Dear colleagues,

We build joint modules to order for makers of small robot arms and sell them through dealers. We fit our own motor, brake and encoders. We now need our own hollow cycloidal reducer to go between them and the arm, 500 a year.

The ratio is 39:1. Our motor gives 4 N m continuously at 1,950 rpm, so the output turns at 50 rpm. It must carry 100 N m rated and 300 N m for a moment, with 150 N m of tilt and 2 kN along the axis, and no other bearing in the joint. We want no more than 2 arcmin of lost motion at 3% of rated torque, and 5,000 hours at rated load.

These faces are fixed:
- Fixed link: 120 h7 outside, twelve M4 bolts on a 111 mm circle.
- Moving link: 44 H7 pilot, eight M5 on 76 mm, two M6 jacking threads on 64 mm, a 4 mm dowel on 66 mm.
- Motor: housing on a 70 h8 pilot; rotor in a 24 H7 bore with six M3 on 31 mm.

An 18 mm cable bundle runs through the middle. Length over everything should stay within 65 mm and mass within 3.5 kg. The arms work in dry halls. Grease must stay out of the motor; our link covers the output side.

Dealers' workshops must be able to open the unit and change the grease with hand tools and a puller, without spoiling a bearing.

We aim at a works cost of 1,400 euros. We have a machine shop and an assembly room, and buy from foundries, forges, moulders, sheet-metal firms, heat treaters and gear grinders nearby.

Regards,
Head of joint modules

**Design reasoning**

## What 100 N m does inside 120 mm

The ratio fixes the mesh: 39 lobes in 40 ring pins. I put 4 mm pins on a 92 mm circle, with an eccentricity of 0.8 mm.

Two discs take 50 N m each. A disc's force acts at 39 × 0.8 = 31.2 mm from its centre, so its tangential part is 50,000 / 31.2 = 1,600 N. With the radial part, I estimate 2,070 N on each eccentric. This force, more than the output torque itself, decides the layout.

## Choices that the bore and the forces settle

| Question | Options | Choice and reason |
|---|---|---|
| Discs | One, two, three | Two, half a turn apart. One disc would put 2 × 2,070 N on the shaft, or 2,070 N on each shaft bearing: (6.3/2.07)³ = 28 million turns, about 240 h. A third disc and its gap add 8 mm, use up the 65 mm, and need another ground profile. |
| Disc bearings | Complete 40 × 52 × 7 ball bearings, bare rollers | Bare rollers on the eccentric. The ball bearing would again last about 240 h. |
| Main bearing | Races ground into the housing, one crossed-roller bearing, two thin ball bearings | Two bought bearings. A spoilt race would scrap a housing, which the cost aim can't bear. One bearing in the flange would leave the rear carrier hanging on the output pins. |
| Housing | Aluminium, steel | Steel. Aluminium would open the pin circle by 0.0000115 × 92 × 30 = 0.03 mm more than the steel discs over 30 K, and the lost motion with it. |

## Holding the output straight

The main bearings are 88.9 × 101.6 × 6.35 mm, angular contact at 30 degrees, back to back. Their ball rows stand 24.7 mm apart. The contact lines meet the axis 24.7 + 95.25 × tan 30° = 79.7 mm apart, so 150 N m of tilt gives 150 / 0.0797 = 1.9 kN on each row.

They also centre the output pins in the ring pins, so I ask for precision class 4. One shim under the rear outer race sets the preload. It is ground to depths gauged on each reducer, because the bearings may come up to 0.127 mm under width.

## A shaft that is mostly hole

The shaft's bore is 24 mm at the motor end and 34.6 mm at the front, where a nose of the flange reaches in with 0.3 mm of gap all round. The eccentrics are 44 mm across. Each carries 26 rollers of 4 × 6 mm directly in the disc's 52 mm bore. Brass combs space the rollers, and a guide washer and a guide sleeve shut them in against the shaft's collar. The shaft can then be fitted with all 52 rollers captive.

The opposed disc forces form a couple. The roller rows are 7.2 mm apart and the 6808 shaft bearings 30 mm, so each bearing carries 2,070 × 7.2 / 30 = 500 N. This load turns with the shaft, so the outer rings are pressed in and the journals slide.

At 100 N m out, the ideal input is 100 / 39 = 2.56 N m. With friction I estimate 3.1 N m running and 3.9 starting, against the motor's 4.

## From disc to flange

Eight hollow pins on a 69 mm circle join flange and carrier. Each has a turning 10 mm sleeve, so the discs' holes roll on it instead of rubbing on a fixed pin. The disc's holes are 10 + 2 × 0.8 = 11.6 mm.

The most loaded pin takes 4 × 50 / (8 × 0.0345) = 725 N from one disc. Even as a bare cantilever from the flange, with the rear disc 12 mm out, it sees 725 × 12 / 28.9 = 300 MPa at rated torque and 900 MPa at peak. The screw's clamp adds some 300 MPa of compression. Hardened bearing steel yields only at about 1,700 MPa, so it stands the peak of 1,200; fatigue at the edge of the press fit is still to be worked out. An M4 screw through each pin clamps the carrier onto the pins' ends.

Play of 0.01 mm in the sleeves alone would give 0.01 / 34.5 rad, or 1 arcmin, and with ring pins of 4 mm I would expect 2.5 in all. The play can't go to zero, because the sleeves must turn. I make it 0.008 mm, of which the tightened screws leave 0.005, and take ring pins one grade larger, of 4.002 mm. The first takes off 0.002 / 34.5 rad, or 0.2 arcmin, and the second 2 × 0.002 / 31.2 rad, or 0.4 arcmin: 2.5 − 0.2 − 0.4 = 1.9. That is an estimate, so a test must show no more than 2 arcmin at 3% of rated torque, or 3 N m, with sleeves and mesh still turning freely, cold and warm, on the motor's 4 N m when the screws are tight.

## Where the accuracy is made

Lobes and grooves are profile-ground last of all, by a gear grinder. The grooves are half round, with the housing's bore on the pin circle, so that a form wheel can enter. The discs then keep the pins in, and the main bearings' inner races shut in their ends. Ring pins graded from 3.99 to 4.004 mm set the final fit: 4.002 mm fills a groove ground to size, and 4.004 is for grooves that come out wide.

| Piece | Material | Process |
|---|---|---|
| Ring housing | 42CrMo4 | Turned from heat-treated tube, grooves reamed, seats ground, grooves profile-ground |
| Output flange, rear carrier | 42CrMo4 | Turned, milled or drilled; hub and pin seats ground in one holding |
| Rear cover | C45 | Turned with its O-ring groove, drilled |
| Eccentric shaft | 16MnCr5 | Turned, eccentrics milled, case-hardened short of its threads, ground |
| Cycloid discs | 100Cr6 | Turned, milled, hardened, ground; lobes profile-ground |
| Output pins and sleeves, guide washer and sleeve | 100Cr6 | Turned, hardened, ground |
| Disc spacer, bearing shim | Spring steel | Laser-cut; shim ground to thickness |
| Roller cages | Brass C360 | Turned, pockets milled |

At 500 a year, turned stock needs no dies or patterns. Bearings, ring pins, rollers, screws and seals are bought. The outside stays bare, oiled steel, which suits dry halls.

## Keeping grease from the motor

The cover has a face O-ring on the housing's spigot and a 38 × 48 × 4 shaft seal. At the front, the sealed shaft bearing and the flange's long nose guard the bore. The reducer has no wiring of its own; the robot's cables use the bore.

## Building and opening it

1. Lay the flange on its face. Press in the pins and the front shaft bearing, and press on the front main bearing.
2. Lower the housing on. Add the sleeves, the front disc and the shaft with its rollers.
3. Add the spacer, then the rear disc with its timing mark opposite the first.
4. Drop in the ring pins, then lay in the shim.
5. Grease, then fit the carrier with its two bearings, and the eight screws.
6. Fit the cover, its two screws and the shaft seal.

The two M3 screws hold the cover until the twelve link bolts do. For service, a puller in two M4 threads draws the carrier with both of its bearings whole.

## Check against the brief

| Target | Verdict |
|---|---|
| 39:1, 50 rpm | Met: 1,950 / 39 = 50 |
| 100 N m rated, 300 peak | To be tested; the pins' peak stress is worked out above, but their fatigue must be before release |
| Motor of 4 N m | To be tested: 3.9 starting is an estimate and leaves little margin |
| 150 N m tilt, 2 kN axial | To be tested, and the bearing's ratings confirmed |
| Lost motion 2 arcmin | To be tested: about 1.9 expected, an estimate that leaves little margin |
| 5,000 h | To be tested. Shaft bearings reach 17,000 h if rated 6.3 kN, 6,200 h if only 4.5 kN. The lives of the eccentrics' rollers, under 2,070 N a row, and of the main bearings, under tilt and axial load, must be worked out before release |
| Length 65 mm | Met: 57 mm from flange face to shaft end |
| Mass 3.5 kg | To be weighed; the pieces' volumes give about 3.3 kg |
| 18 mm cables | Met: 24 mm at the narrowest, which is enough if the rotor's own tube has a wall of less than (24 − 18) / 2 = 3 mm |
| Link and motor faces | Sizes met, as given; the cover has no threads for the motor's housing, which must share the twelve M4 bolts. Whether it can is a question to the head of joint modules, still open |
| Grease out of the motor | To be tested |
| Opening without spoiling bearings | To be tested; the pull threads and push fits are there for it |
| 500 a year | Met in the choice of processes; gear grinding must be booked outside |
| 1,400 euros | Not costed; bought bearings, stock shapes and equal discs serve it, but prices for the class 4 bearings and the gear grinding must be had first |

I accept three weak spots. The front ball row is open and relies on the link's cover. The front shaft bearing has no knock-out holes and only 0.5 mm of room behind it for a puller, so changing it will probably spoil the old one. The reducer doesn't lock itself, so an axis under gravity needs the module's brake. The model doesn't include that brake.

design.py (build123d, millimetres) builds the pieces and their assembly, and ends with product, the parts list, where each made piece names the folder of its shop programs. Its other words: bodies: what moves as one, the first standing still; joins: how the copies of a body hold; joints: a tree, each at 0 in the pose drawn; couples: gears, screws, belts and cables; order: each copy with the way it comes from, and how far; show: about six seconds of the product at work; stands: false if it is held, hung or bolted down; mounted: what a wall, door or bench holds; part_of: the larger machine; carries: the load of its use; yearly: how many are made in a year; spec: the ratings, loads, sizes and flows of such a product.

FILE: design.py
"""Hollow cycloidal reducer for a robot joint, 39:1, 100 N m rated.

Every piece has its axis along z. Depths (_Z) run from the housing's front face to the rear.
"""
from math import cos, hypot, radians, sin, sqrt, tan

from build123d import *


EDGE = 0.5  # chamfer of outer edges and of seats
LEAD_IN = 0.3  # chamfer of rings, tracks and holes that other pieces slide into
BREAK = 0.2  # chamfer of fine edges
ROOT, SEAT_ROOT = 0.5, 0.3  # radius in loaded or hardened corners, and in those that a ring or roller stands in
END_PLAY = 0.2  # at each end of discs and sleeves, and of the shaft in all
GAP = 0.05  # between a cage and what it runs beside
RELIEF = 0.5  # how far a face stands back from the turning ring of a bearing
PUSH, TIGHT = 0.005, 0.015  # play of a ground push fit, and interference of a ground press fit
FILM = 0.002  # play of rolling contacts: ring pins, rollers and sleeves are graded in steps of this
DRILL_POINT = 118
PITCH = {3: 0.5, 4: 0.7, 5: 0.8, 6: 1.0}  # ISO metric coarse threads

# Ring housing
BODY_D, BODY_L, COVER_L = 120, 40, 7  # the outside is an h7 pilot
HOUSING_L = BODY_L - COVER_L
MOUTH_Z = 3
RIM_PCD, RIM_HOLES, RIM_HOLE_D, RIM_SINK_D = 111, 12, 4.3, 5.2  # for M4 bolts
RIM_PHASE = 180 / RIM_HOLES  # the two cover screws stand midway between bolt holes
COVER_SCREWS, COVER_M, COVER_SCREW_L, COVER_THREAD_L = 2, 3, 10, 8  # they hold the cover until the twelve bolts do
COVER_SEAT_D, SPIGOT_Z = 105, 35.5  # a spigot backs the rear main bearing and centres the cover
SPIGOT_D = COVER_SEAT_D - 0.04  # H7/g6

# Cycloid stage
RING_PINS, PIN_PCD, PIN_D, PIN_L, ECCENTRIC = 40, 92, 4, 18, 0.8
LOBES = RING_PINS - 1
# Lobes and grooves are profile-ground to these sizes last of all, by a gear-grinding shop.
# The grade of the ring pins sets the lost motion, about 1.9 arcmin.
RING_BORE_D, GROOVE_D = PIN_PCD, PIN_D + FILM  # half-round grooves, open to the form wheel; the discs keep the pins in them
# The lobes are ground for a pin circle and a pin so much smaller in radius: their flanks run close, and tips and roots have room to grow warm
LOBE_SHIFT, LOBE_OFFSET = 0.03, 0.02
PIN_GRADES = (PIN_D - 5 * FILM, PIN_D + 2 * FILM)
FITTED_PIN_D = PIN_D + FILM  # the grade for grooves and lobes ground to size; it fills the groove
MARK_D = 2  # timing mark: the two discs go in with their marks opposite
DISC_T, DISC_GAP, MID_Z = 7, 1, 20
CAM_Z = (MID_Z - DISC_GAP / 2 - DISC_T, MID_Z + DISC_GAP / 2 + DISC_T)  # outer faces of discs and eccentrics
DISC_Z = (CAM_Z[0], CAM_Z[1] - DISC_T)  # front faces of the two discs
FLANGE_BACK_Z, CARRIER_Z = CAM_Z[0] - END_PLAY, CAM_Z[1] + END_PLAY
DISC_SPACER_D, DISC_SPACER_BORE_D, DISC_SPACER_HOLE_D = 84, 55, 10.5

# Main bearing: two thin-section angular-contact bearings of the size KA035A (3 1/2 x 4 x 1/4 inch), back to back.
# They centre the output pins in the ring pins, so they are of precision class 4 (ABEC 5F)
MAIN_BORE_D, MAIN_D, MAIN_W = 88.9, 101.6, 6.35
BALLS, BALL_D, BALL_PCD = 64, MAIN_W / 2, (MAIN_BORE_D + MAIN_D) / 2
RACE_R, CONTACT_ANGLE = 0.53 * BALL_D, 30
INNER_LAND_D, OUTER_LAND_D, SNAP_D = 93.6, 96.9, 98.4  # the lip on the outer race's open side keeps the bearing together
CAGE_W, CAGE_RIM, CAGE_PCD, CAGE_STEP, POCKET_D = 5.4, 1, (96.8, 95.2), 1.2, 3.3  # its front rim is the wider
HUB_D, MOUTH_D = MAIN_BORE_D + TIGHT, MAIN_D + PUSH  # the turning races are pressed on, the standing ones pushed in
BALL_Z = (MOUTH_Z + MAIN_W / 2, CARRIER_Z + MAIN_W / 2)
# One shim under the rear outer race sets the preload, and takes up the bearings' width tolerance (ABMA 26.2: +0/-0.127 each).
# It is ground from 0.35 to 0.75 thick, to depths gauged before the carrier goes on, less what the screws' clamp shortens the pins
SHIM, SHIM_D, SHIM_BORE_D = 0.5, 101, 97
MAIN_SEAT_Z = (MOUTH_Z + MAIN_W, CARRIER_Z - SHIM)  # the housing's shoulders
LAND_D, GROOVE_Z = 97.5, (MAIN_SEAT_Z[0] + RELIEF, MAIN_SEAT_Z[1])  # bore of the front shoulder, and ends of the grooves
PIN_Z = (sum(BALL_Z) - PIN_L) / 2  # the ring pins are shut in between the faces of the two inner races

# Output flange
FLANGE_D, FLANGE_Z, FLANGE_EDGE = 94, -4, 0.8
RECESS_D, RECESS_Z = 44, 2  # H7 pilot for the next link
BORE_D, BORE_Z, BORE_EDGE = 31, 13, 0.7
THROAT_D, NOSE_Z = 30, 19.5
NOSE_D = 34  # runs in the shaft's mouth as a gap seal
NECK_D = 87.4  # behind the hub, clear of the ring pins
BOLT_PCD, BOLTS, BOLT_M = 76, 8, 5
BOLT_PHASE = 180 / BOLTS
JACK_PCD, JACKS, JACK_M = 64, 2, 6
DOWEL_PCD, DOWEL_ANGLE, DOWEL_D = 66, 225, 4  # H7, for an ISO 8734 dowel
BOLT_L, JACK_L, DOWEL_L = 8, 8, 6  # depths

# Eight equal hollow output pins, each with a turning sleeve round it and a carrier screw through it
POST_PCD, POSTS, POST_PHASE = 69, 8, 33  # between the flange's own holes
POST_D, POST_BORE_D, POST_Z = 7, 4.3, (8, 30.5)  # the pins stand on the floors of their seats
POST_L = POST_Z[1] - POST_Z[0]
# Pressed into the flange, a push fit in the carrier. The seats are jig-ground to 0.002 of their places; a pin gives that much under 40 N.
POST_SEAT_D = (POST_D - TIGHT, POST_D + PUSH)
SLEEVE_D, SLEEVE_PLAY = 10, 0.008  # the screw's clamp swells the pin by 0.003 of this play
SLEEVE_L = CARRIER_Z - FLANGE_BACK_Z - 2 * END_PLAY
DISC_HOLE_D = SLEEVE_D + 2 * ECCENTRIC

# Rear carrier
CARRIER_BACK_Z, CARRIER_BOSS_D, CARRIER_BOSS_Z, CARRIER_MOUTH_D = 36.5, 59, 42, 53
CARRIER_M, CARRIER_SCREW_L, CARRIER_THREAD_L = 4, 30, 7
CARRIER_HEAD_D, CARRIER_HEAD_Z = 7.5, CARRIER_BACK_Z - CARRIER_M
PULL_THREADS = 2  # for drawing the carrier off, with both of its bearings whole

# Input bearings 6808. At 100 N m each disc presses 2070 N on its rollers; the rows lie 7.2 apart and the bearings 30,
# so a bearing carries 500 N and lasts 6200 h at 1950 rpm if rated 4.5 kN, 17000 h if rated 6.3 kN.
BEARING_BORE_D, BEARING_D, BEARING_W, BEARING_RING = 40, 52, 7, 1.9
BEARING_Z = (4, 34)
# That load turns with the shaft, so the outer rings are the tight ones (N6, within the C4 clearance) and the journals slide (g5)
JOURNAL_D, SEAT_D = BEARING_BORE_D - 2 * PUSH, BEARING_D - 0.025
SEAT_Z, SEAT_STOP_D = (BEARING_Z[0], BEARING_Z[1] + BEARING_W), 48  # shoulders of the two seats

# Eccentric rollers. A comb holds them all round and at its back, the shaft's collar at their other end;
# washer and guide sleeve are pressed on behind the combs, so that the shaft goes in with all 52 rollers captive.
DISC_BORE_D, ROLLERS, ROLLER_D, ROLLER_L = 52, 26, 4, 6
TRACK_D = DISC_BORE_D - 2 * ROLLER_D - FILM
ROLLER_PCD = (TRACK_D + DISC_BORE_D) / 2
COMB_WALL, COMB_BACK, COMB_L, COMB_POCKET_D = 2.4, 0.8, 5.5, 4.1
COLLAR_D, GUIDE_BORE_D = 47.6, 40.6
GUIDE_L = (CAM_Z[0] - BEARING_Z[0] - BEARING_W, BEARING_Z[1] - END_PLAY - CAM_Z[1])
GUIDE_SEAT_D, GUIDE_SEAT_Z = GUIDE_BORE_D + TIGHT, (CAM_Z[0] - GUIDE_L[0] + EDGE, CAM_Z[1] + GUIDE_L[1] - EDGE)

# Eccentric shaft
SHAFT_MOUTH_Z, SHAFT_BORE_D, CONE_Z = 21.5, 29, (29, 34)
THROUGH_D = 24  # H7, centres the motor's rotor
SHAFT_MOUTH_D = 34.6
SHAFT_Z = (BEARING_Z[0], 53)
ROTOR_PCD, ROTOR_SCREWS, ROTOR_M, ROTOR_L = 31, 6, 3, 6  # threads for the motor's rotor

# Rear cover
ORING_BORE_D, ORING_CORD, ORING_ROOM = 102, 1, 0.8  # face seal on the spigot's end, squeezed by 20%
COVER_FLOOR_Z = SPIGOT_Z + BREAK
COVER_ROOM_D, COVER_ROOM_Z = FLANGE_D + 2, CARRIER_BACK_Z + RELIEF
COVER_WELL_D, COVER_WELL_Z = CARRIER_BOSS_D + 2, CARRIER_BOSS_Z + RELIEF
PILOT_D, PILOT_Z = 70, 48  # h8 pilot for the motor's housing
SEAL_BORE_D, SEAL_D, SEAL_W, SEAL_STOP_D = 38, 48, 4, 43
SEAL_GRIP, LIP_GRIP = 0.12, 0.3  # how far the seal presses into its seat and onto the shaft, a side
COVER_HOLE_D, COVER_HEAD_D, COVER_HEAD_Z = 3.4, 6, BODY_L - COVER_M

# How the patterns stand, in degrees about the axis
HOUSING_CLOCK, FLANGE_CLOCK = 28, 26
DISC_CLOCK = FLANGE_CLOCK + POST_PHASE
SHAFT_CLOCK = HOUSING_CLOCK - LOBES * (DISC_CLOCK - HOUSING_CLOCK)  # where the mesh puts the front eccentric

BASE = (Align.CENTER, Align.CENTER, Align.MIN)


def polar(r, angle):
    return r * cos(radians(angle)), r * sin(radians(angle))


def circle_of(pcd, count, phase=0):
    return [polar(pcd / 2, phase + k * 360 / count) for k in range(count)]


def raceway(outer):
    """Three (r, z) points of a ball groove about the balls' plane, from its idle side to the side that takes the thrust."""
    out = 1 if outer else -1
    dr, dz = polar(RACE_R - BALL_D / 2, CONTACT_ANGLE)
    r, z = BALL_PCD / 2 - out * dr, -out * dz
    idle, thrust = (abs(d / 2 - r) for d in ((SNAP_D, OUTER_LAND_D) if outer else (INNER_LAND_D, INNER_LAND_D)))
    points = (idle, -sqrt(RACE_R**2 - idle**2)), polar(RACE_R, CONTACT_ANGLE), (thrust, sqrt(RACE_R**2 - thrust**2))
    return [(r + out * a, z + out * b) for a, b in points]


def lobe_point(t, stock=0):
    """The disc's outline: the path of a ring pin's centre, offset by the pin's radius. A root lies at t = 0."""
    circle = polar(PIN_PCD / 2 - LOBE_SHIFT, t)
    x, y = (a - b for a, b in zip(circle, polar(ECCENTRIC, RING_PINS * t)))
    nx, ny = (a - b for a, b in zip(circle, polar(ECCENTRIC * RING_PINS, RING_PINS * t)))
    offset = (PIN_D / 2 - LOBE_OFFSET - stock) / hypot(nx, ny)
    return x - offset * nx, y - offset * ny


def lobe_curve(lobe, stock=0, steps=32):
    """Points of one lobe from root to root; they lie closer in the roots."""
    return [lobe_point((lobe + k / steps - 0.6 * sin(radians(360 * k / steps)) / radians(360)) * 360 / LOBES, stock) for k in range(steps + 1)]


def drilled_depth(m, length):
    """Full-diameter depth of the tap drill under a blind thread."""
    return length + 2.5 * PITCH[m]


def stepped_hole(d, length, drill_d, drill_l, sink_d, point=DRILL_POINT):
    """Cutter for a tapped or reamed hole, with its chamfer and the drill's point; it runs from z = 0 toward +z."""
    tip = drill_l + drill_d / 2 / tan(radians(point / 2))
    with BuildPart(mode=Mode.PRIVATE) as hole:
        with BuildSketch(Plane.XZ):
            Polygon((0, 0), (sink_d / 2, 0), (d / 2, (sink_d - d) / 2), (d / 2, length), (drill_d / 2, length), (drill_d / 2, drill_l), (0, tip), align=None)
        revolve(axis=Axis.Z)
    return hole.part


def tapped_hole(m, length, point=DRILL_POINT):
    return stepped_hole(m, length, m - PITCH[m], drilled_depth(m, length), m + PITCH[m], point)


def reamed_hole(d, length):
    return stepped_hole(d, length, round(d - 0.2, 1), length + 1, d + 2 * LEAD_IN)


def rims(builder, d, depths):
    """The circular edges of diameter d that lie at these depths."""
    circles = builder.edges().filter_by(GeomType.CIRCLE)
    return circles.filter_by(lambda e: abs(2 * e.radius - d) < 1e-4 and any(abs(e.center().Z - z) < 1e-4 for z in depths))


def at_depth(z, points, flip=False):
    return [Location((x, y, z), (180 * flip, 0, 0)) for x, y in points]


RIM_AT = circle_of(RIM_PCD, RIM_HOLES, RIM_PHASE)
COVER_SCREW_AT = circle_of(RIM_PCD, COVER_SCREWS)
RING_PIN_AT = circle_of(PIN_PCD, RING_PINS)
BOLT_AT = circle_of(BOLT_PCD, BOLTS, BOLT_PHASE)
JACK_AT = circle_of(JACK_PCD, JACKS)
DOWEL_AT = circle_of(DOWEL_PCD, 1, DOWEL_ANGLE)
POST_AT = circle_of(POST_PCD, POSTS, POST_PHASE)
PULL_AT = circle_of(POST_PCD, PULL_THREADS, POST_PHASE + 180 / POSTS)
DISC_HOLE_AT = circle_of(POST_PCD, POSTS)
MARK_AT = circle_of(POST_PCD, 1, 180 / POSTS)
ROTOR_AT = circle_of(ROTOR_PCD, ROTOR_SCREWS)
BALL_AT = circle_of(BALL_PCD, BALLS)
ROLLER_AT = circle_of(ROLLER_PCD, ROLLERS)


def make_ring_housing():
    outside, mouth, land, bore, spigot = (d / 2 for d in (BODY_D, MOUTH_D, LAND_D, RING_BORE_D, SPIGOT_D))
    with BuildPart() as housing:
        with BuildSketch(Plane.XZ):
            Polygon(
                (mouth, EDGE), (mouth + EDGE, 0), (outside - EDGE, 0), (outside, EDGE), (outside, HOUSING_L - BREAK), (outside - BREAK, HOUSING_L),
                (spigot, HOUSING_L), (spigot, SPIGOT_Z - LEAD_IN), (spigot - LEAD_IN, SPIGOT_Z), (mouth + LEAD_IN, SPIGOT_Z), (mouth, SPIGOT_Z - LEAD_IN),
                (mouth, MAIN_SEAT_Z[1]), (bore, GROOVE_Z[1]), (bore, GROOVE_Z[0]), (land, GROOVE_Z[0]),
                (land, MAIN_SEAT_Z[0]), (mouth, MAIN_SEAT_Z[0]), align=None)
        revolve(axis=Axis.Z)
        fillet(rims(housing, MOUTH_D, MAIN_SEAT_Z), SEAT_ROOT)
        # Grooves for the ring pins, which go in from the rear
        with Locations(*at_depth(GROOVE_Z[1], RING_PIN_AT)):
            CounterSinkHole(GROOVE_D / 2, PIN_D / 2 + LEAD_IN, PIN_L, counter_sink_angle=90)
        with Locations(*at_depth(0, RIM_AT, flip=True)):
            CounterSinkHole(RIM_HOLE_D / 2, RIM_SINK_D / 2, HOUSING_L, counter_sink_angle=90)
        # The two extra holes end in threads for the cover screws
        with Locations(*at_depth(0, COVER_SCREW_AT, flip=True)):
            CounterSinkHole(RIM_HOLE_D / 2, RIM_SINK_D / 2, HOUSING_L - COVER_THREAD_L, counter_sink_angle=90)
        with Locations(*at_depth(HOUSING_L, COVER_SCREW_AT)):
            CounterSinkHole(COVER_M / 2, (COVER_M + PITCH[COVER_M]) / 2, COVER_THREAD_L, counter_sink_angle=90)
    return housing.part


def make_output_flange():
    outside, recess, bore, throat, nose = (d / 2 for d in (FLANGE_D, RECESS_D, BORE_D, THROAT_D, NOSE_D))
    stop, seat, neck, hub = (d / 2 for d in (SEAT_STOP_D, SEAT_D, NECK_D, HUB_D))
    floor_z, neck_z = SEAT_Z[0] - RELIEF, MAIN_SEAT_Z[0]
    bolt, jack, dowel = tapped_hole(BOLT_M, BOLT_L), tapped_hole(JACK_M, JACK_L), reamed_hole(DOWEL_D, DOWEL_L)
    screw = tapped_hole(CARRIER_M, CARRIER_THREAD_L)
    with BuildPart() as flange:
        with BuildSketch(Plane.XZ):
            Polygon(
                (outside, FLANGE_Z + FLANGE_EDGE), (outside - FLANGE_EDGE, FLANGE_Z), (recess + EDGE, FLANGE_Z), (recess, FLANGE_Z + EDGE),
                (recess, RECESS_Z), (bore + BORE_EDGE, RECESS_Z), (bore, RECESS_Z + BORE_EDGE), (bore, BORE_Z),
                (throat + BREAK, BORE_Z), (throat, BORE_Z + BREAK), (throat, NOSE_Z), (nose - EDGE, NOSE_Z), (nose, NOSE_Z - EDGE),
                (nose, floor_z), (stop, floor_z), (stop, SEAT_Z[0]), (seat, SEAT_Z[0]), (seat, FLANGE_BACK_Z - EDGE), (seat + EDGE, FLANGE_BACK_Z),
                (neck - EDGE, FLANGE_BACK_Z), (neck, FLANGE_BACK_Z - EDGE), (neck, neck_z), (hub, neck_z - hub + neck),
                (hub, MOUTH_Z), (outside, MOUTH_Z), align=None)
        revolve(axis=Axis.Z)
        fillet(rims(flange, RECESS_D, [RECESS_Z]), ROOT)
        fillet(rims(flange, SEAT_D, SEAT_Z) + rims(flange, NOSE_D, [floor_z]) + rims(flange, HUB_D, [MOUTH_Z]), SEAT_ROOT)
        for cutter, points in ((bolt, BOLT_AT), (jack, JACK_AT), (dowel, DOWEL_AT)):
            with Locations(*at_depth(FLANGE_Z, points)):
                add(cutter, mode=Mode.SUBTRACT)
        # Seats of the output pins, and under them the carrier screws' threads
        with Locations(*at_depth(FLANGE_BACK_Z, POST_AT)):
            CounterSinkHole(POST_SEAT_D[0] / 2, POST_D / 2 + LEAD_IN, FLANGE_BACK_Z - POST_Z[0], counter_sink_angle=90)
        with Locations(*at_depth(POST_Z[0], POST_AT, flip=True)):
            add(screw, mode=Mode.SUBTRACT)
    return flange.part


def make_rear_carrier():
    outside, hub, boss, mouth, seat, stop = (d / 2 for d in (FLANGE_D, HUB_D, CARRIER_BOSS_D, CARRIER_MOUTH_D, SEAT_D, SEAT_STOP_D))
    thickness, shoulder_z = CARRIER_BACK_Z - CARRIER_Z, CARRIER_Z + MAIN_W
    with BuildPart() as carrier:
        with BuildSketch(Plane.XZ):
            Polygon(
                (mouth, CARRIER_Z + EDGE), (mouth + EDGE, CARRIER_Z), (hub - EDGE, CARRIER_Z), (hub, CARRIER_Z + EDGE),
                (hub, shoulder_z), (outside, shoulder_z), (outside, CARRIER_BACK_Z - LEAD_IN), (outside - LEAD_IN, CARRIER_BACK_Z),
                (boss, CARRIER_BACK_Z), (boss, CARRIER_BOSS_Z - LEAD_IN), (boss - LEAD_IN, CARRIER_BOSS_Z), (stop, CARRIER_BOSS_Z),
                (stop, SEAT_Z[1]), (seat, SEAT_Z[1]), (seat, BEARING_Z[1]), (mouth, BEARING_Z[1] - 2 * EDGE), align=None)
        revolve(axis=Axis.Z)
        fillet(rims(carrier, SEAT_D, SEAT_Z) + rims(carrier, HUB_D, [shoulder_z]), SEAT_ROOT)
        with Locations(*at_depth(CARRIER_Z, POST_AT, flip=True)):
            CounterSinkHole(POST_SEAT_D[1] / 2, POST_D / 2 + LEAD_IN, POST_Z[1] - CARRIER_Z, counter_sink_angle=90)
        with Locations(*at_depth(CARRIER_BACK_Z, POST_AT)):
            CounterBoreHole(POST_BORE_D / 2, CARRIER_HEAD_D / 2, CARRIER_BACK_Z - CARRIER_HEAD_Z, thickness)
        with Locations(*at_depth(CARRIER_BACK_Z, PULL_AT)):
            CounterSinkHole(CARRIER_M / 2, (CARRIER_M + PITCH[CARRIER_M]) / 2, thickness, counter_sink_angle=90)
    return carrier.part


def make_rear_cover():
    outside, seat, rib, room, well = (d / 2 for d in (BODY_D, COVER_SEAT_D, ORING_BORE_D, COVER_ROOM_D, COVER_WELL_D))
    pilot, seal, stop = (d / 2 for d in (PILOT_D, SEAL_D, SEAL_STOP_D))
    groove_z = SPIGOT_Z + ORING_ROOM
    with BuildPart() as cover:
        with BuildSketch(Plane.XZ):
            Polygon(
                (seat, groove_z), (seat, HOUSING_L + LEAD_IN), (seat + LEAD_IN, HOUSING_L),
                (outside - BREAK, HOUSING_L), (outside, HOUSING_L + BREAK), (outside, BODY_L - BREAK), (outside - BREAK, BODY_L),
                (pilot, BODY_L), (pilot, PILOT_Z - EDGE), (pilot - EDGE, PILOT_Z), (seal + EDGE, PILOT_Z), (seal, PILOT_Z - EDGE),
                (seal, PILOT_Z - SEAL_W), (stop, PILOT_Z - SEAL_W), (stop, COVER_WELL_Z), (well, COVER_WELL_Z), (well, COVER_ROOM_Z),
                (room, COVER_ROOM_Z), (room, COVER_FLOOR_Z), (rib, COVER_FLOOR_Z), (rib, groove_z), align=None)
        revolve(axis=Axis.Z)
        with Locations(*at_depth(BODY_L, RIM_AT)):
            CounterSinkHole(RIM_HOLE_D / 2, RIM_SINK_D / 2, COVER_L, counter_sink_angle=90)
        with Locations(*at_depth(BODY_L, COVER_SCREW_AT)):
            CounterBoreHole(COVER_HOLE_D / 2, COVER_HEAD_D / 2, BODY_L - COVER_HEAD_Z, COVER_L)
    return cover.part


def make_eccentric_shaft():
    journal, guide, end, mouth, throat, through = (d / 2 for d in (JOURNAL_D, GUIDE_SEAT_D, SEAL_BORE_D, SHAFT_MOUTH_D, SHAFT_BORE_D, THROUGH_D))
    front, back = SHAFT_Z
    rotor = tapped_hole(ROTOR_M, ROTOR_L)
    with BuildPart() as shaft:
        with BuildSketch(Plane.XZ):
            Polygon(
                (0, front), (journal - EDGE, front), (journal, front + EDGE), (journal, GUIDE_SEAT_Z[0] - LEAD_IN), (guide, GUIDE_SEAT_Z[0]),
                (guide, GUIDE_SEAT_Z[1]), (journal, GUIDE_SEAT_Z[1] + LEAD_IN), (journal, SEAT_Z[1]), (end, SEAT_Z[1] + journal - end),
                (end, back - 2 * EDGE), (end - EDGE, back), (0, back), align=None)
        revolve(axis=Axis.Z)
        # Two eccentrics, half a turn apart, and the collar between their rollers
        for z, side in zip(DISC_Z, (1, -1)):
            with Locations((side * ECCENTRIC, 0, z)):
                Cylinder(TRACK_D / 2, DISC_T, align=BASE)
        with Locations((0, 0, MID_Z)):
            Cylinder(COLLAR_D / 2, DISC_GAP)
        chamfer(rims(shaft, TRACK_D, CAM_Z), LEAD_IN)
        fillet(rims(shaft, TRACK_D, (MID_Z - DISC_GAP / 2, MID_Z + DISC_GAP / 2)) + rims(shaft, GUIDE_SEAT_D, CAM_Z), SEAT_ROOT)
        with BuildSketch(Plane.XZ):
            Polygon(
                (0, front), (mouth + EDGE, front), (mouth, front + EDGE), (mouth, SHAFT_MOUTH_Z),
                (throat + EDGE, SHAFT_MOUTH_Z), (throat, SHAFT_MOUTH_Z + EDGE), (throat, CONE_Z[0]),
                (through, CONE_Z[1]), (through, back - EDGE), (through + EDGE, back), (0, back), align=None)
        revolve(axis=Axis.Z, mode=Mode.SUBTRACT)
        fillet(rims(shaft, SHAFT_MOUTH_D, [SHAFT_MOUTH_Z]), ROOT)
        with Locations(*at_depth(back, ROTOR_AT, flip=True)):
            add(rotor, mode=Mode.SUBTRACT)
    return shaft.part


def make_cycloid_disc():
    with BuildPart() as disc:
        # The lobes, with a lead-in for the ring pins on both faces
        for z, stock in ((0, -LEAD_IN), (LEAD_IN, 0), (DISC_T - LEAD_IN, 0), (DISC_T, -LEAD_IN)):
            with BuildSketch(Plane.XY.offset(z)):
                with BuildLine():
                    for lobe in range(LOBES):
                        Spline(*lobe_curve(lobe, stock))
                make_face()
        loft(ruled=True)
        Hole(DISC_BORE_D / 2)
        with Locations(*DISC_HOLE_AT):
            Hole(DISC_HOLE_D / 2)
        chamfer(rims(disc, DISC_BORE_D, (0, DISC_T)) + rims(disc, DISC_HOLE_D, (0, DISC_T)), LEAD_IN)
        with Locations(*at_depth(DISC_T - MARK_D / 2, MARK_AT)):
            Cone(0, MARK_D / 2, MARK_D / 2, align=BASE, mode=Mode.SUBTRACT)
    return disc.part


def flat_ring(d, bore_d, thickness):
    with BuildPart() as ring:
        with BuildSketch():
            Circle(d / 2)
            Circle(bore_d / 2, mode=Mode.SUBTRACT)
        extrude(amount=thickness)
    return ring.part


def make_disc_spacer():
    with BuildPart() as spacer:
        with BuildSketch():
            Circle(DISC_SPACER_D / 2)
            Circle(DISC_SPACER_BORE_D / 2, mode=Mode.SUBTRACT)
            with Locations(*DISC_HOLE_AT):
                Circle(DISC_SPACER_HOLE_D / 2, mode=Mode.SUBTRACT)
        extrude(amount=DISC_GAP)
    return spacer.part


def make_bearing_shim():
    return flat_ring(SHIM_D, SHIM_BORE_D, SHIM)


def guide_ring(length):
    """It is pressed on with z = 0 toward the eccentric."""
    with BuildPart() as ring:
        Cylinder(COLLAR_D / 2, length, align=BASE)
        Hole(GUIDE_BORE_D / 2)
        chamfer(rims(ring, GUIDE_BORE_D, [0]), LEAD_IN)
    return ring.part


def make_guide_washer():
    return guide_ring(GUIDE_L[0])


def make_guide_sleeve():
    return guide_ring(GUIDE_L[1])


def sleeve(d, bore_d, length):
    with BuildPart() as tube:
        Cylinder(d / 2, length, align=BASE)
        Hole(bore_d / 2)
        chamfer(tube.edges().filter_by(GeomType.CIRCLE), LEAD_IN)
    return tube.part


def make_output_sleeve():
    return sleeve(SLEEVE_D - FILM, POST_D + SLEEVE_PLAY, SLEEVE_L)


def make_output_pin():
    return sleeve(POST_D, POST_BORE_D, POST_L)


def make_roller_cage():
    """Comb cage: its back runs against the guide washer or sleeve, and its pockets close round the rollers to 3.3."""
    with BuildPart() as cage:
        with BuildSketch():
            Circle((ROLLER_PCD + COMB_WALL) / 2)
            Circle((ROLLER_PCD - COMB_WALL) / 2, mode=Mode.SUBTRACT)
        extrude(amount=COMB_L)
        with Locations(*at_depth(COMB_BACK, ROLLER_AT)):
            Cylinder(COMB_POCKET_D / 2, COMB_L, align=BASE, mode=Mode.SUBTRACT)
    return cage.part


# Bought parts


def pin(d, length):
    with BuildPart() as roll:
        Cylinder(d / 2, length, align=BASE)
        chamfer(roll.edges().filter_by(GeomType.CIRCLE), LEAD_IN)
    return roll.part


def make_ring_pin():
    return pin(FITTED_PIN_D, PIN_L)


def make_roller():
    return pin(ROLLER_D, ROLLER_L)


def race_ring(outer, seat_d):
    """A ring of the main bearing about the balls' plane."""
    groove, out = raceway(outer), 1 if outer else -1
    end, seat = out * MAIN_W / 2, seat_d / 2
    with BuildPart() as ring:
        with BuildSketch(Plane.XZ):
            with BuildLine():
                ThreePointArc(*groove)
                Polyline(groove[2], (groove[2][0], end), (seat, end), (seat, -end), (groove[0][0], -end), groove[0])
            make_face()
        revolve(axis=Axis.Z)
        chamfer(rims(ring, seat_d, (-end, end)), LEAD_IN)
    return ring.part


def make_outer_race():
    return race_ring(True, MAIN_D)


def make_inner_race():
    return race_ring(False, MAIN_BORE_D)


def make_ball_cage():
    """The main bearing's cage about the balls' plane: the wide rim looks out of the reducer, the narrow one in."""
    wide, narrow = (d / 2 for d in CAGE_PCD)
    middle = [(wide, -CAGE_W / 2), (wide, -CAGE_STEP), (narrow, CAGE_STEP), (narrow, CAGE_W / 2)]
    with BuildPart() as cage:
        with BuildSketch(Plane.XZ):
            Polygon(*[(r + side * CAGE_RIM / 2, z) for side in (1, -1) for r, z in middle[::side]], align=None)
        revolve(axis=Axis.Z)
        with PolarLocations(BALL_PCD / 2, BALLS):
            Cylinder(POCKET_D / 2, 2 * BALL_D, rotation=(0, 90, 0), mode=Mode.SUBTRACT)
    return cage.part


def make_ball():
    with BuildPart() as ball:
        Sphere(BALL_D / 2)
    return ball.part


def make_bearing_inner_ring():
    return sleeve(BEARING_BORE_D + 2 * BEARING_RING, BEARING_BORE_D, BEARING_W)


def make_bearing_outer_ring():
    with BuildPart() as ring:
        Cylinder(BEARING_D / 2, BEARING_W, align=BASE)
        chamfer(ring.edges().filter_by(GeomType.CIRCLE), LEAD_IN)
        Hole(BEARING_D / 2 - BEARING_RING)
        with BuildSketch(Plane.XY.offset(EDGE)):
            Circle(BEARING_D / 2 - BEARING_RING)
            Circle(BEARING_BORE_D / 2 + BEARING_RING + GAP, mode=Mode.SUBTRACT)
        extrude(amount=BEARING_W - 2 * EDGE)
    return ring.part


def cap_screw(m, length, head_d, key):
    """An ISO 4762 socket cap screw: the head bears on z = 0."""
    with BuildPart() as screw:
        Cylinder(head_d / 2, m, align=BASE)
        chamfer(screw.edges().sort_by(Axis.Z)[-1], m / 12)
        with BuildSketch():
            Circle(m / 2)
        extrude(amount=-length)
        chamfer(screw.edges().sort_by(Axis.Z)[0], 0.12 * m)
        with BuildSketch(Plane.XY.offset(m)):
            RegularPolygon(key / 2, 6, major_radius=False)
        extrude(amount=-0.55 * m, mode=Mode.SUBTRACT)
    return screw.part


def make_carrier_screw():
    return cap_screw(CARRIER_M, CARRIER_SCREW_L, head_d=7, key=3)


def make_cover_screw():
    return cap_screw(COVER_M, COVER_SCREW_L, head_d=5.5, key=2.5)


def make_o_ring():
    with BuildPart() as ring:
        Torus((ORING_BORE_D + ORING_CORD) / 2, ORING_CORD / 2)
    return ring.part


def make_shaft_seal():
    """The lip looks to the grease, at z = 0."""
    case, lip, wall = SEAL_D / 2 + SEAL_GRIP, SEAL_BORE_D / 2 - LIP_GRIP, 1
    with BuildPart() as seal:
        with BuildSketch(Plane.XZ):
            Polygon(
                (case - wall, 0), (case, 0), (case, SEAL_W), (lip + wall, SEAL_W), (lip, 1.5 * wall), (lip, wall),
                (lip + wall, wall / 2), (lip + 2 * wall, SEAL_W - wall), (case - wall, SEAL_W - wall), align=None)
        revolve(axis=Axis.Z)
    return seal.part


# The reducer lies with its axis along y, its flange toward -y
AXIS = Location((0, 0, BODY_D / 2), (-90, 0, 0))
FIXED = AXIS * Rot(Z=HOUSING_CLOCK)
OUTPUT = AXIS * Rot(Z=FLANGE_CLOCK)
INPUT = AXIS * Rot(Z=SHAFT_CLOCK)
DISCS = [AXIS * Pos(*polar(ECCENTRIC, SHAFT_CLOCK + turn), z) * Rot(Z=DISC_CLOCK + turn) for z, turn in zip(DISC_Z, (0, 180))]
BALL_ROWS = [AXIS * Pos(Z=z) * Rot(X=turn) for z, turn in zip(BALL_Z, (0, 180))]
ROLLER_ROWS = [DISCS[0] * Pos(Z=GAP), DISCS[1] * Pos(Z=DISC_T - GAP) * Rot(X=180)]

if __name__ == "__main__":
    disc, ball, ball_cage, roller, roller_cage = make_cycloid_disc(), make_ball(), make_ball_cage(), make_roller(), make_roller_cage()
    ring_pin, output_pin, output_sleeve = make_ring_pin(), make_output_pin(), make_output_sleeve()
    inner_ring, outer_ring, inner_race, outer_race = make_bearing_inner_ring(), make_bearing_outer_ring(), make_inner_race(), make_outer_race()
    carrier_screw, cover_screw = make_carrier_screw(), make_cover_screw()
    assembly = Compound(children=[
        FIXED * make_ring_housing(),  # Ring housing-1
        FIXED * make_rear_cover(),  # Rear cover-1
        *[FIXED * Pos(x, y, PIN_Z) * ring_pin for x, y in RING_PIN_AT],  # Ring pin
        FIXED * Pos(Z=MAIN_SEAT_Z[1]) * make_bearing_shim(),  # Bearing shim-1
        FIXED * Pos(Z=SPIGOT_Z + ORING_ROOM / 2) * make_o_ring(),  # O-ring-1
        FIXED * Pos(Z=PILOT_Z - SEAL_W) * make_shaft_seal(),  # Shaft seal-1
        *[FIXED * Pos(x, y, COVER_HEAD_Z) * cover_screw for x, y in COVER_SCREW_AT],  # Cover screw
        OUTPUT * make_output_flange(),  # Output flange-1
        OUTPUT * make_rear_carrier(),  # Rear carrier-1
        *[OUTPUT * Pos(x, y, POST_Z[0]) * output_pin for x, y in POST_AT],  # Output pin
        *[OUTPUT * Pos(x, y, FLANGE_BACK_Z + END_PLAY) * output_sleeve for x, y in POST_AT],  # Output sleeve
        *[OUTPUT * Pos(x, y, CARRIER_HEAD_Z) * carrier_screw for x, y in POST_AT],  # Carrier screw
        OUTPUT * Pos(Z=DISC_Z[0] + DISC_T) * Rot(Z=POST_PHASE) * make_disc_spacer(),  # Disc spacer-1
        *[OUTPUT * Pos(Z=z) * outer_ring for z in BEARING_Z],  # Bearing outer ring
        INPUT * make_eccentric_shaft(),  # Eccentric shaft-1
        *[INPUT * Pos(Z=z) * inner_ring for z in BEARING_Z],  # Bearing inner ring
        INPUT * Pos(Z=CAM_Z[0]) * Rot(X=180) * make_guide_washer(),  # Guide washer-1
        INPUT * Pos(Z=CAM_Z[1]) * make_guide_sleeve(),  # Guide sleeve-1
        *[place * disc for place in DISCS],  # Cycloid disc
        *[row * roller_cage for row in ROLLER_ROWS],  # Roller cage
        *[row * Pos(x, y, COMB_BACK + GAP) * roller for row in ROLLER_ROWS for x, y in ROLLER_AT],  # Roller
        *[row * outer_race for row in BALL_ROWS],  # Outer race
        *[row * inner_race for row in BALL_ROWS],  # Inner race
        *[row * ball_cage for row in BALL_ROWS],  # Ball cage
        *[row * Pos(x, y) * ball for row in BALL_ROWS for x, y in BALL_AT],  # Ball
    ])


def copies(name, count, row=0):
    return [f"{name}-{row * count + k + 1}" for k in range(count)]


def spot(place):
    return [round(v, 4) for v in place.position]


def put(names, side=1, travel=60):
    """A step along the axis, from the rear (1) or the front (-1)."""
    return {"put": names, "from": [0, side, 0], "travel": travel}


def pin_in_mesh(turn):
    """The ring pin a quarter turn from this eccentric, in the middle of those that bear on its disc."""
    angle = SHAFT_CLOCK + turn + 90 - HOUSING_CLOCK
    return f"Ring pin-{round(angle * RING_PINS / 360) % RING_PINS + 1}"


def main_bearing(row):
    """The copies of one main bearing, which comes assembled."""
    return [f"{name}-{row + 1}" for name in ("Inner race", "Outer race", "Ball cage")] + copies("Ball", BALLS, row)


def made(folder, material, finish):
    return {"folder": folder, "material": material, "finish": finish}


def bought(name, finish="polished steel", material="bearing steel 100Cr6", **more):
    return {"bought": name, "finish": finish, "material": material, **more}


def hinge(body, on, place, axis=(0, 1, 0)):
    return {"name": body, "type": "hinge", "on": on, "moves": body, "at": spot(place), "axis": [round(v, 5) for v in axis]}


def rolling_row(cage, piece, place, on, drive, races, orbit, spin, elements):
    """A cage that turns orbit times as fast as drive, and in it the elements (copy, place, axis), which roll on both races."""
    def rolls(follows, ratio, name, race_copy):
        return {"follows": follows, "drive": drive, "ratio": ratio, "between": [name, race_copy], "friction": True, "planet": True}

    return {
        "bodies": {cage: [piece], **{name.lower(): [name] for name, _, _ in elements}},
        "joints": [hinge(cage, on, place), *[hinge(name.lower(), cage, at, axis) for name, at, axis in elements]],
        "couples": [rolls(cage, orbit, elements[0][0], races[0]), *[rolls(name.lower(), spin, name, races[1]) for name, _, _ in elements]],
    }


def roller_row(row):
    place, orbit = ROLLER_ROWS[row], DISC_BORE_D / (2 * ROLLER_PCD)
    rollers = [(name, place * Pos(x, y, DISC_T / 2), (0, 1, 0)) for name, (x, y) in zip(copies("Roller", ROLLERS, row), ROLLER_AT)]
    return rolling_row(f"{SIDES[row]} roller cage", f"Roller cage-{row + 1}", place * Pos(Z=DISC_T / 2), "input", f"{SIDES[row]} disc",
                       ("Eccentric shaft-1", f"Cycloid disc-{row + 1}"), orbit, orbit * TRACK_D / ROLLER_D, rollers)


def ball_row(row):
    """Each ball spins about the axis square to its line of contact."""
    place, reach = BALL_ROWS[row], BALL_D * cos(radians(CONTACT_ANGLE))
    orbit, balls = (BALL_PCD - reach) / (2 * BALL_PCD), []
    for k, name in enumerate(copies("Ball", BALLS, row)):
        at = place * Rot(Z=k * 360 / BALLS) * Pos(X=BALL_PCD / 2) * Rot(Y=-CONTACT_ANGLE)
        balls.append((name, at, at.z_axis.direction * (1, -1)[row]))
    return rolling_row(f"{SIDES[row]} ball cage", f"Ball cage-{row + 1}", place, "housing", "output",
                       (f"Outer race-{row + 1}", f"Inner race-{row + 1}"), orbit, -orbit * (BALL_PCD + reach) / BALL_D, balls)


SIDES = ("front", "rear")
ROWS = [roller_row(0), roller_row(1), ball_row(0), ball_row(1)]
RACE_STEEL, TOUGH_STEEL, STRIP = "bearing steel 100Cr6", "alloy steel 42CrMo4", "spring steel"
INPUT_BEARING = f"deep groove ball bearing 6808-2RS C4, {BEARING_BORE_D}x{BEARING_D}x{BEARING_W}, rated 6.3 kN"
MAIN_BEARING = f"thin-section angular-contact ball bearing KA035AR4, {MAIN_BORE_D}x{MAIN_D}x{MAIN_W}, precision class 4 (ABEC 5F)"
SLEEVES = copies("Output sleeve", POSTS)

product = {
    "name": "Hollow cycloidal reducer for a robot joint, 39:1",
    "yearly": 500,
    "pieces": {
        "Ring housing": made("ring_housing", TOUGH_STEEL, "steel"),
        "Output flange": made("output_flange", TOUGH_STEEL, "steel"),
        "Rear carrier": made("rear_carrier", TOUGH_STEEL, "steel"),
        "Rear cover": made("rear_cover", "steel C45", "steel"),
        "Eccentric shaft": made("eccentric_shaft", "case-hardening steel 16MnCr5", "steel"),
        "Cycloid disc": made("cycloid_disc", RACE_STEEL, "steel"),
        "Output pin": made("output_pin", RACE_STEEL, "steel"),
        "Output sleeve": made("output_sleeve", RACE_STEEL, "steel"),
        "Guide washer": made("guide_washer", RACE_STEEL, "steel"),
        "Guide sleeve": made("guide_sleeve", RACE_STEEL, "steel"),
        "Disc spacer": made("disc_spacer", STRIP, "steel"),
        "Bearing shim": made("bearing_shim", STRIP, "steel"),
        "Roller cage": made("roller_cage", "brass C360", "brass"),
        "Outer race": bought(MAIN_BEARING, "steel"),
        "Inner race": bought(MAIN_BEARING, "steel"),
        "Ball cage": bought(MAIN_BEARING, "black plastic", "PA6-GF30"),
        "Ball": bought(MAIN_BEARING),
        "Ring pin": bought(f"hardened and ground reducer pin {PIN_D}x{PIN_L}, graded from {PIN_GRADES[0]:g} to {PIN_GRADES[1]:g}"),
        "Roller": bought(f"hardened and ground cylindrical roller {ROLLER_D}x{ROLLER_L}, DIN 5402, graded"),
        "Bearing inner ring": bought(INPUT_BEARING, grams=13),
        "Bearing outer ring": bought(INPUT_BEARING, grams=20),
        "Carrier screw": {"bought": f"ISO4762 M{CARRIER_M}x{CARRIER_SCREW_L}", "finish": "blackened steel"},  # class 12.9
        "Cover screw": {"bought": f"ISO4762 M{COVER_M}x{COVER_SCREW_L}", "finish": "blackened steel"},
        "O-ring": {"bought": f"ORING {ORING_BORE_D}x{ORING_CORD}", "material": "rubber NBR", "finish": "black rubber"},
        "Shaft seal": bought(f"radial shaft seal {SEAL_BORE_D}x{SEAL_D}x{SEAL_W} NBR", "black rubber", "rubber NBR", grams=4),
        # 20 g of EP lithium grease in mesh and bearings is no piece
    },
    "bodies": {
        "housing": ["Ring housing-1"],
        "output": ["Output flange-1", "Rear carrier-1", "Disc spacer-1", *copies("Inner race", 2), *copies("Bearing outer ring", 2),
                   *copies("Output pin", POSTS), *copies("Carrier screw", POSTS)],
        "input": ["Eccentric shaft-1", *copies("Bearing inner ring", 2), "Guide washer-1", "Guide sleeve-1"],
        "front disc": ["Cycloid disc-1"],
        "rear disc": ["Cycloid disc-2"],
        **{name.lower(): [name] for name in SLEEVES},
        **{body: names for row in ROWS for body, names in row["bodies"].items()},
    },
    "joins": [
        *[[name, "Output flange-1", "press"] for name in copies("Output pin", POSTS)],
        ["Inner race-1", "Output flange-1", "press"],
        ["Inner race-2", "Rear carrier-1", "press"],
        ["Bearing outer ring-1", "Output flange-1", "press"],
        ["Bearing outer ring-2", "Rear carrier-1", "press"],
        ["Guide washer-1", "Eccentric shaft-1", "press"],
        ["Guide sleeve-1", "Eccentric shaft-1", "press"],
        ["Shaft seal-1", "Rear cover-1", "press"],
        *[[name, "Output flange-1", "glue"] for name in copies("Carrier screw", POSTS)],
        *[[name, "Ring housing-1", "glue"] for name in copies("Cover screw", COVER_SCREWS)],
    ],
    "joints": [
        hinge("output", "housing", AXIS),
        hinge("input", "housing", AXIS * Pos(Z=MID_Z)),
        *[hinge(f"{side} disc", "input", place * Pos(Z=DISC_T / 2)) for side, place in zip(SIDES, DISCS)],
        *[hinge(name.lower(), "output", OUTPUT * Pos(x, y, MID_Z)) for name, (x, y) in zip(SLEEVES, POST_AT)],
        *[joint for row in ROWS for joint in row["joints"]],
    ],
    "couples": [
        # One turn of the input sets each disc back by one lobe; the sleeves hand that on to the pins and the flange.
        {"follows": "output", "drive": "input", "ratio": -1 / LOBES, "between": ["Output sleeve-1", "Cycloid disc-1"]},
        {"follows": "front disc", "drive": "input", "ratio": -RING_PINS / LOBES, "between": ["Cycloid disc-1", pin_in_mesh(0)]},
        {"follows": "rear disc", "drive": "input", "ratio": -RING_PINS / LOBES, "between": ["Cycloid disc-2", pin_in_mesh(180)]},
        *[couple for row in ROWS for couple in row["couples"]],
    ],
    "order": [
        # The flange lies on its face. Each bearing is pressed by its tight ring alone, and its other ring slides home later.
        {"put": ["Output flange-1"]},
        put(copies("Output pin", POSTS)),
        put(["Bearing outer ring-1", "Bearing inner ring-1"]),
        put(main_bearing(0)),
        put(["Ring housing-1"]),
        put(SLEEVES),
        put(["Cycloid disc-1"]),
        # Each comb is filled with its open end up and comes onto the shaft from below; the shaft is turned over between the two
        {"group": "front rollers", "steps": [{"put": ["Roller cage-1"]}, put(copies("Roller", ROLLERS, 0))]},
        {"group": "rear rollers", "steps": [{"put": ["Roller cage-2"]}, put(copies("Roller", ROLLERS, 1), -1)]},
        {"group": "shaft", "steps": [
            {"put": ["Eccentric shaft-1"]},
            put(["@front rollers"], -1),
            put(["Guide washer-1"], -1),
            put(["@rear rollers"]),
            put(["Guide sleeve-1"])]},
        put(["@shaft"]),
        put(["Disc spacer-1"]),
        put(["Cycloid disc-2"]),
        # The housing is turned until its grooves meet the lobes' gaps, and the pins drop in one by one
        put(copies("Ring pin", RING_PINS)),
        put(["Bearing shim-1"]),
        {"group": "carrier", "steps": [
            {"put": ["Rear carrier-1"]},
            put(["Bearing outer ring-2", "Bearing inner ring-2"], -1),
            put(main_bearing(1), -1)]},
        put(["@carrier"]),
        put(copies("Carrier screw", POSTS)),
        {"group": "cover", "steps": [{"put": ["Rear cover-1"]}, put(["O-ring-1"], -1)]},
        put(["@cover"]),
        put(copies("Cover screw", COVER_SCREWS)),
        put(["Shaft seal-1"]),
    ],
    "show": [
        {"move": {"input": LOBES * 180}, "seconds": 4},
        {"move": {"input": LOBES * 90}, "seconds": 2},
    ],
    "stands": False,
    "mounted": ["Ring housing-1"],
    "part_of": "robot joint",
    "carries": [{"on": ["Output flange-1"], "newtons": 2000, "way": [0, 1, 0]}],
    "spec": {
        "size": [BODY_D, SHAFT_Z[1] - FLANGE_Z, BODY_D],
        "grams": 3100,
        "mates": [["Ring housing-1", f"PCD {RIM_PCD}"], ["Output flange-1", f"PCD {BOLT_PCD}"], ["Eccentric shaft-1", f"PCD {ROTOR_PCD}"]],
        "loads": [{"joint": "output", "newton_metres": 100},  # rated; three times that for a moment
                  {"on": "Output flange-1", "newtons": 1500, "way": [0, 0, -1], "at": [0, sum(BALL_Z) / 2 - 100, BODY_D / 2]}],  # 150 N m of tilt
        # The motor is the buyer's, and no part of the reducer. The input takes 2.56 N m + 6.4 N m x friction + 0.2 of seals:
        # 3.1 N m running (0.05) and 3.9 starting under full load (0.17), so it is rated 4 N m
        "work": [{"drive": "input", "by": "motor", "out": "output", "travel": 360 / LOBES, "newtons": 100000, "rated": 4000}],
    },
}
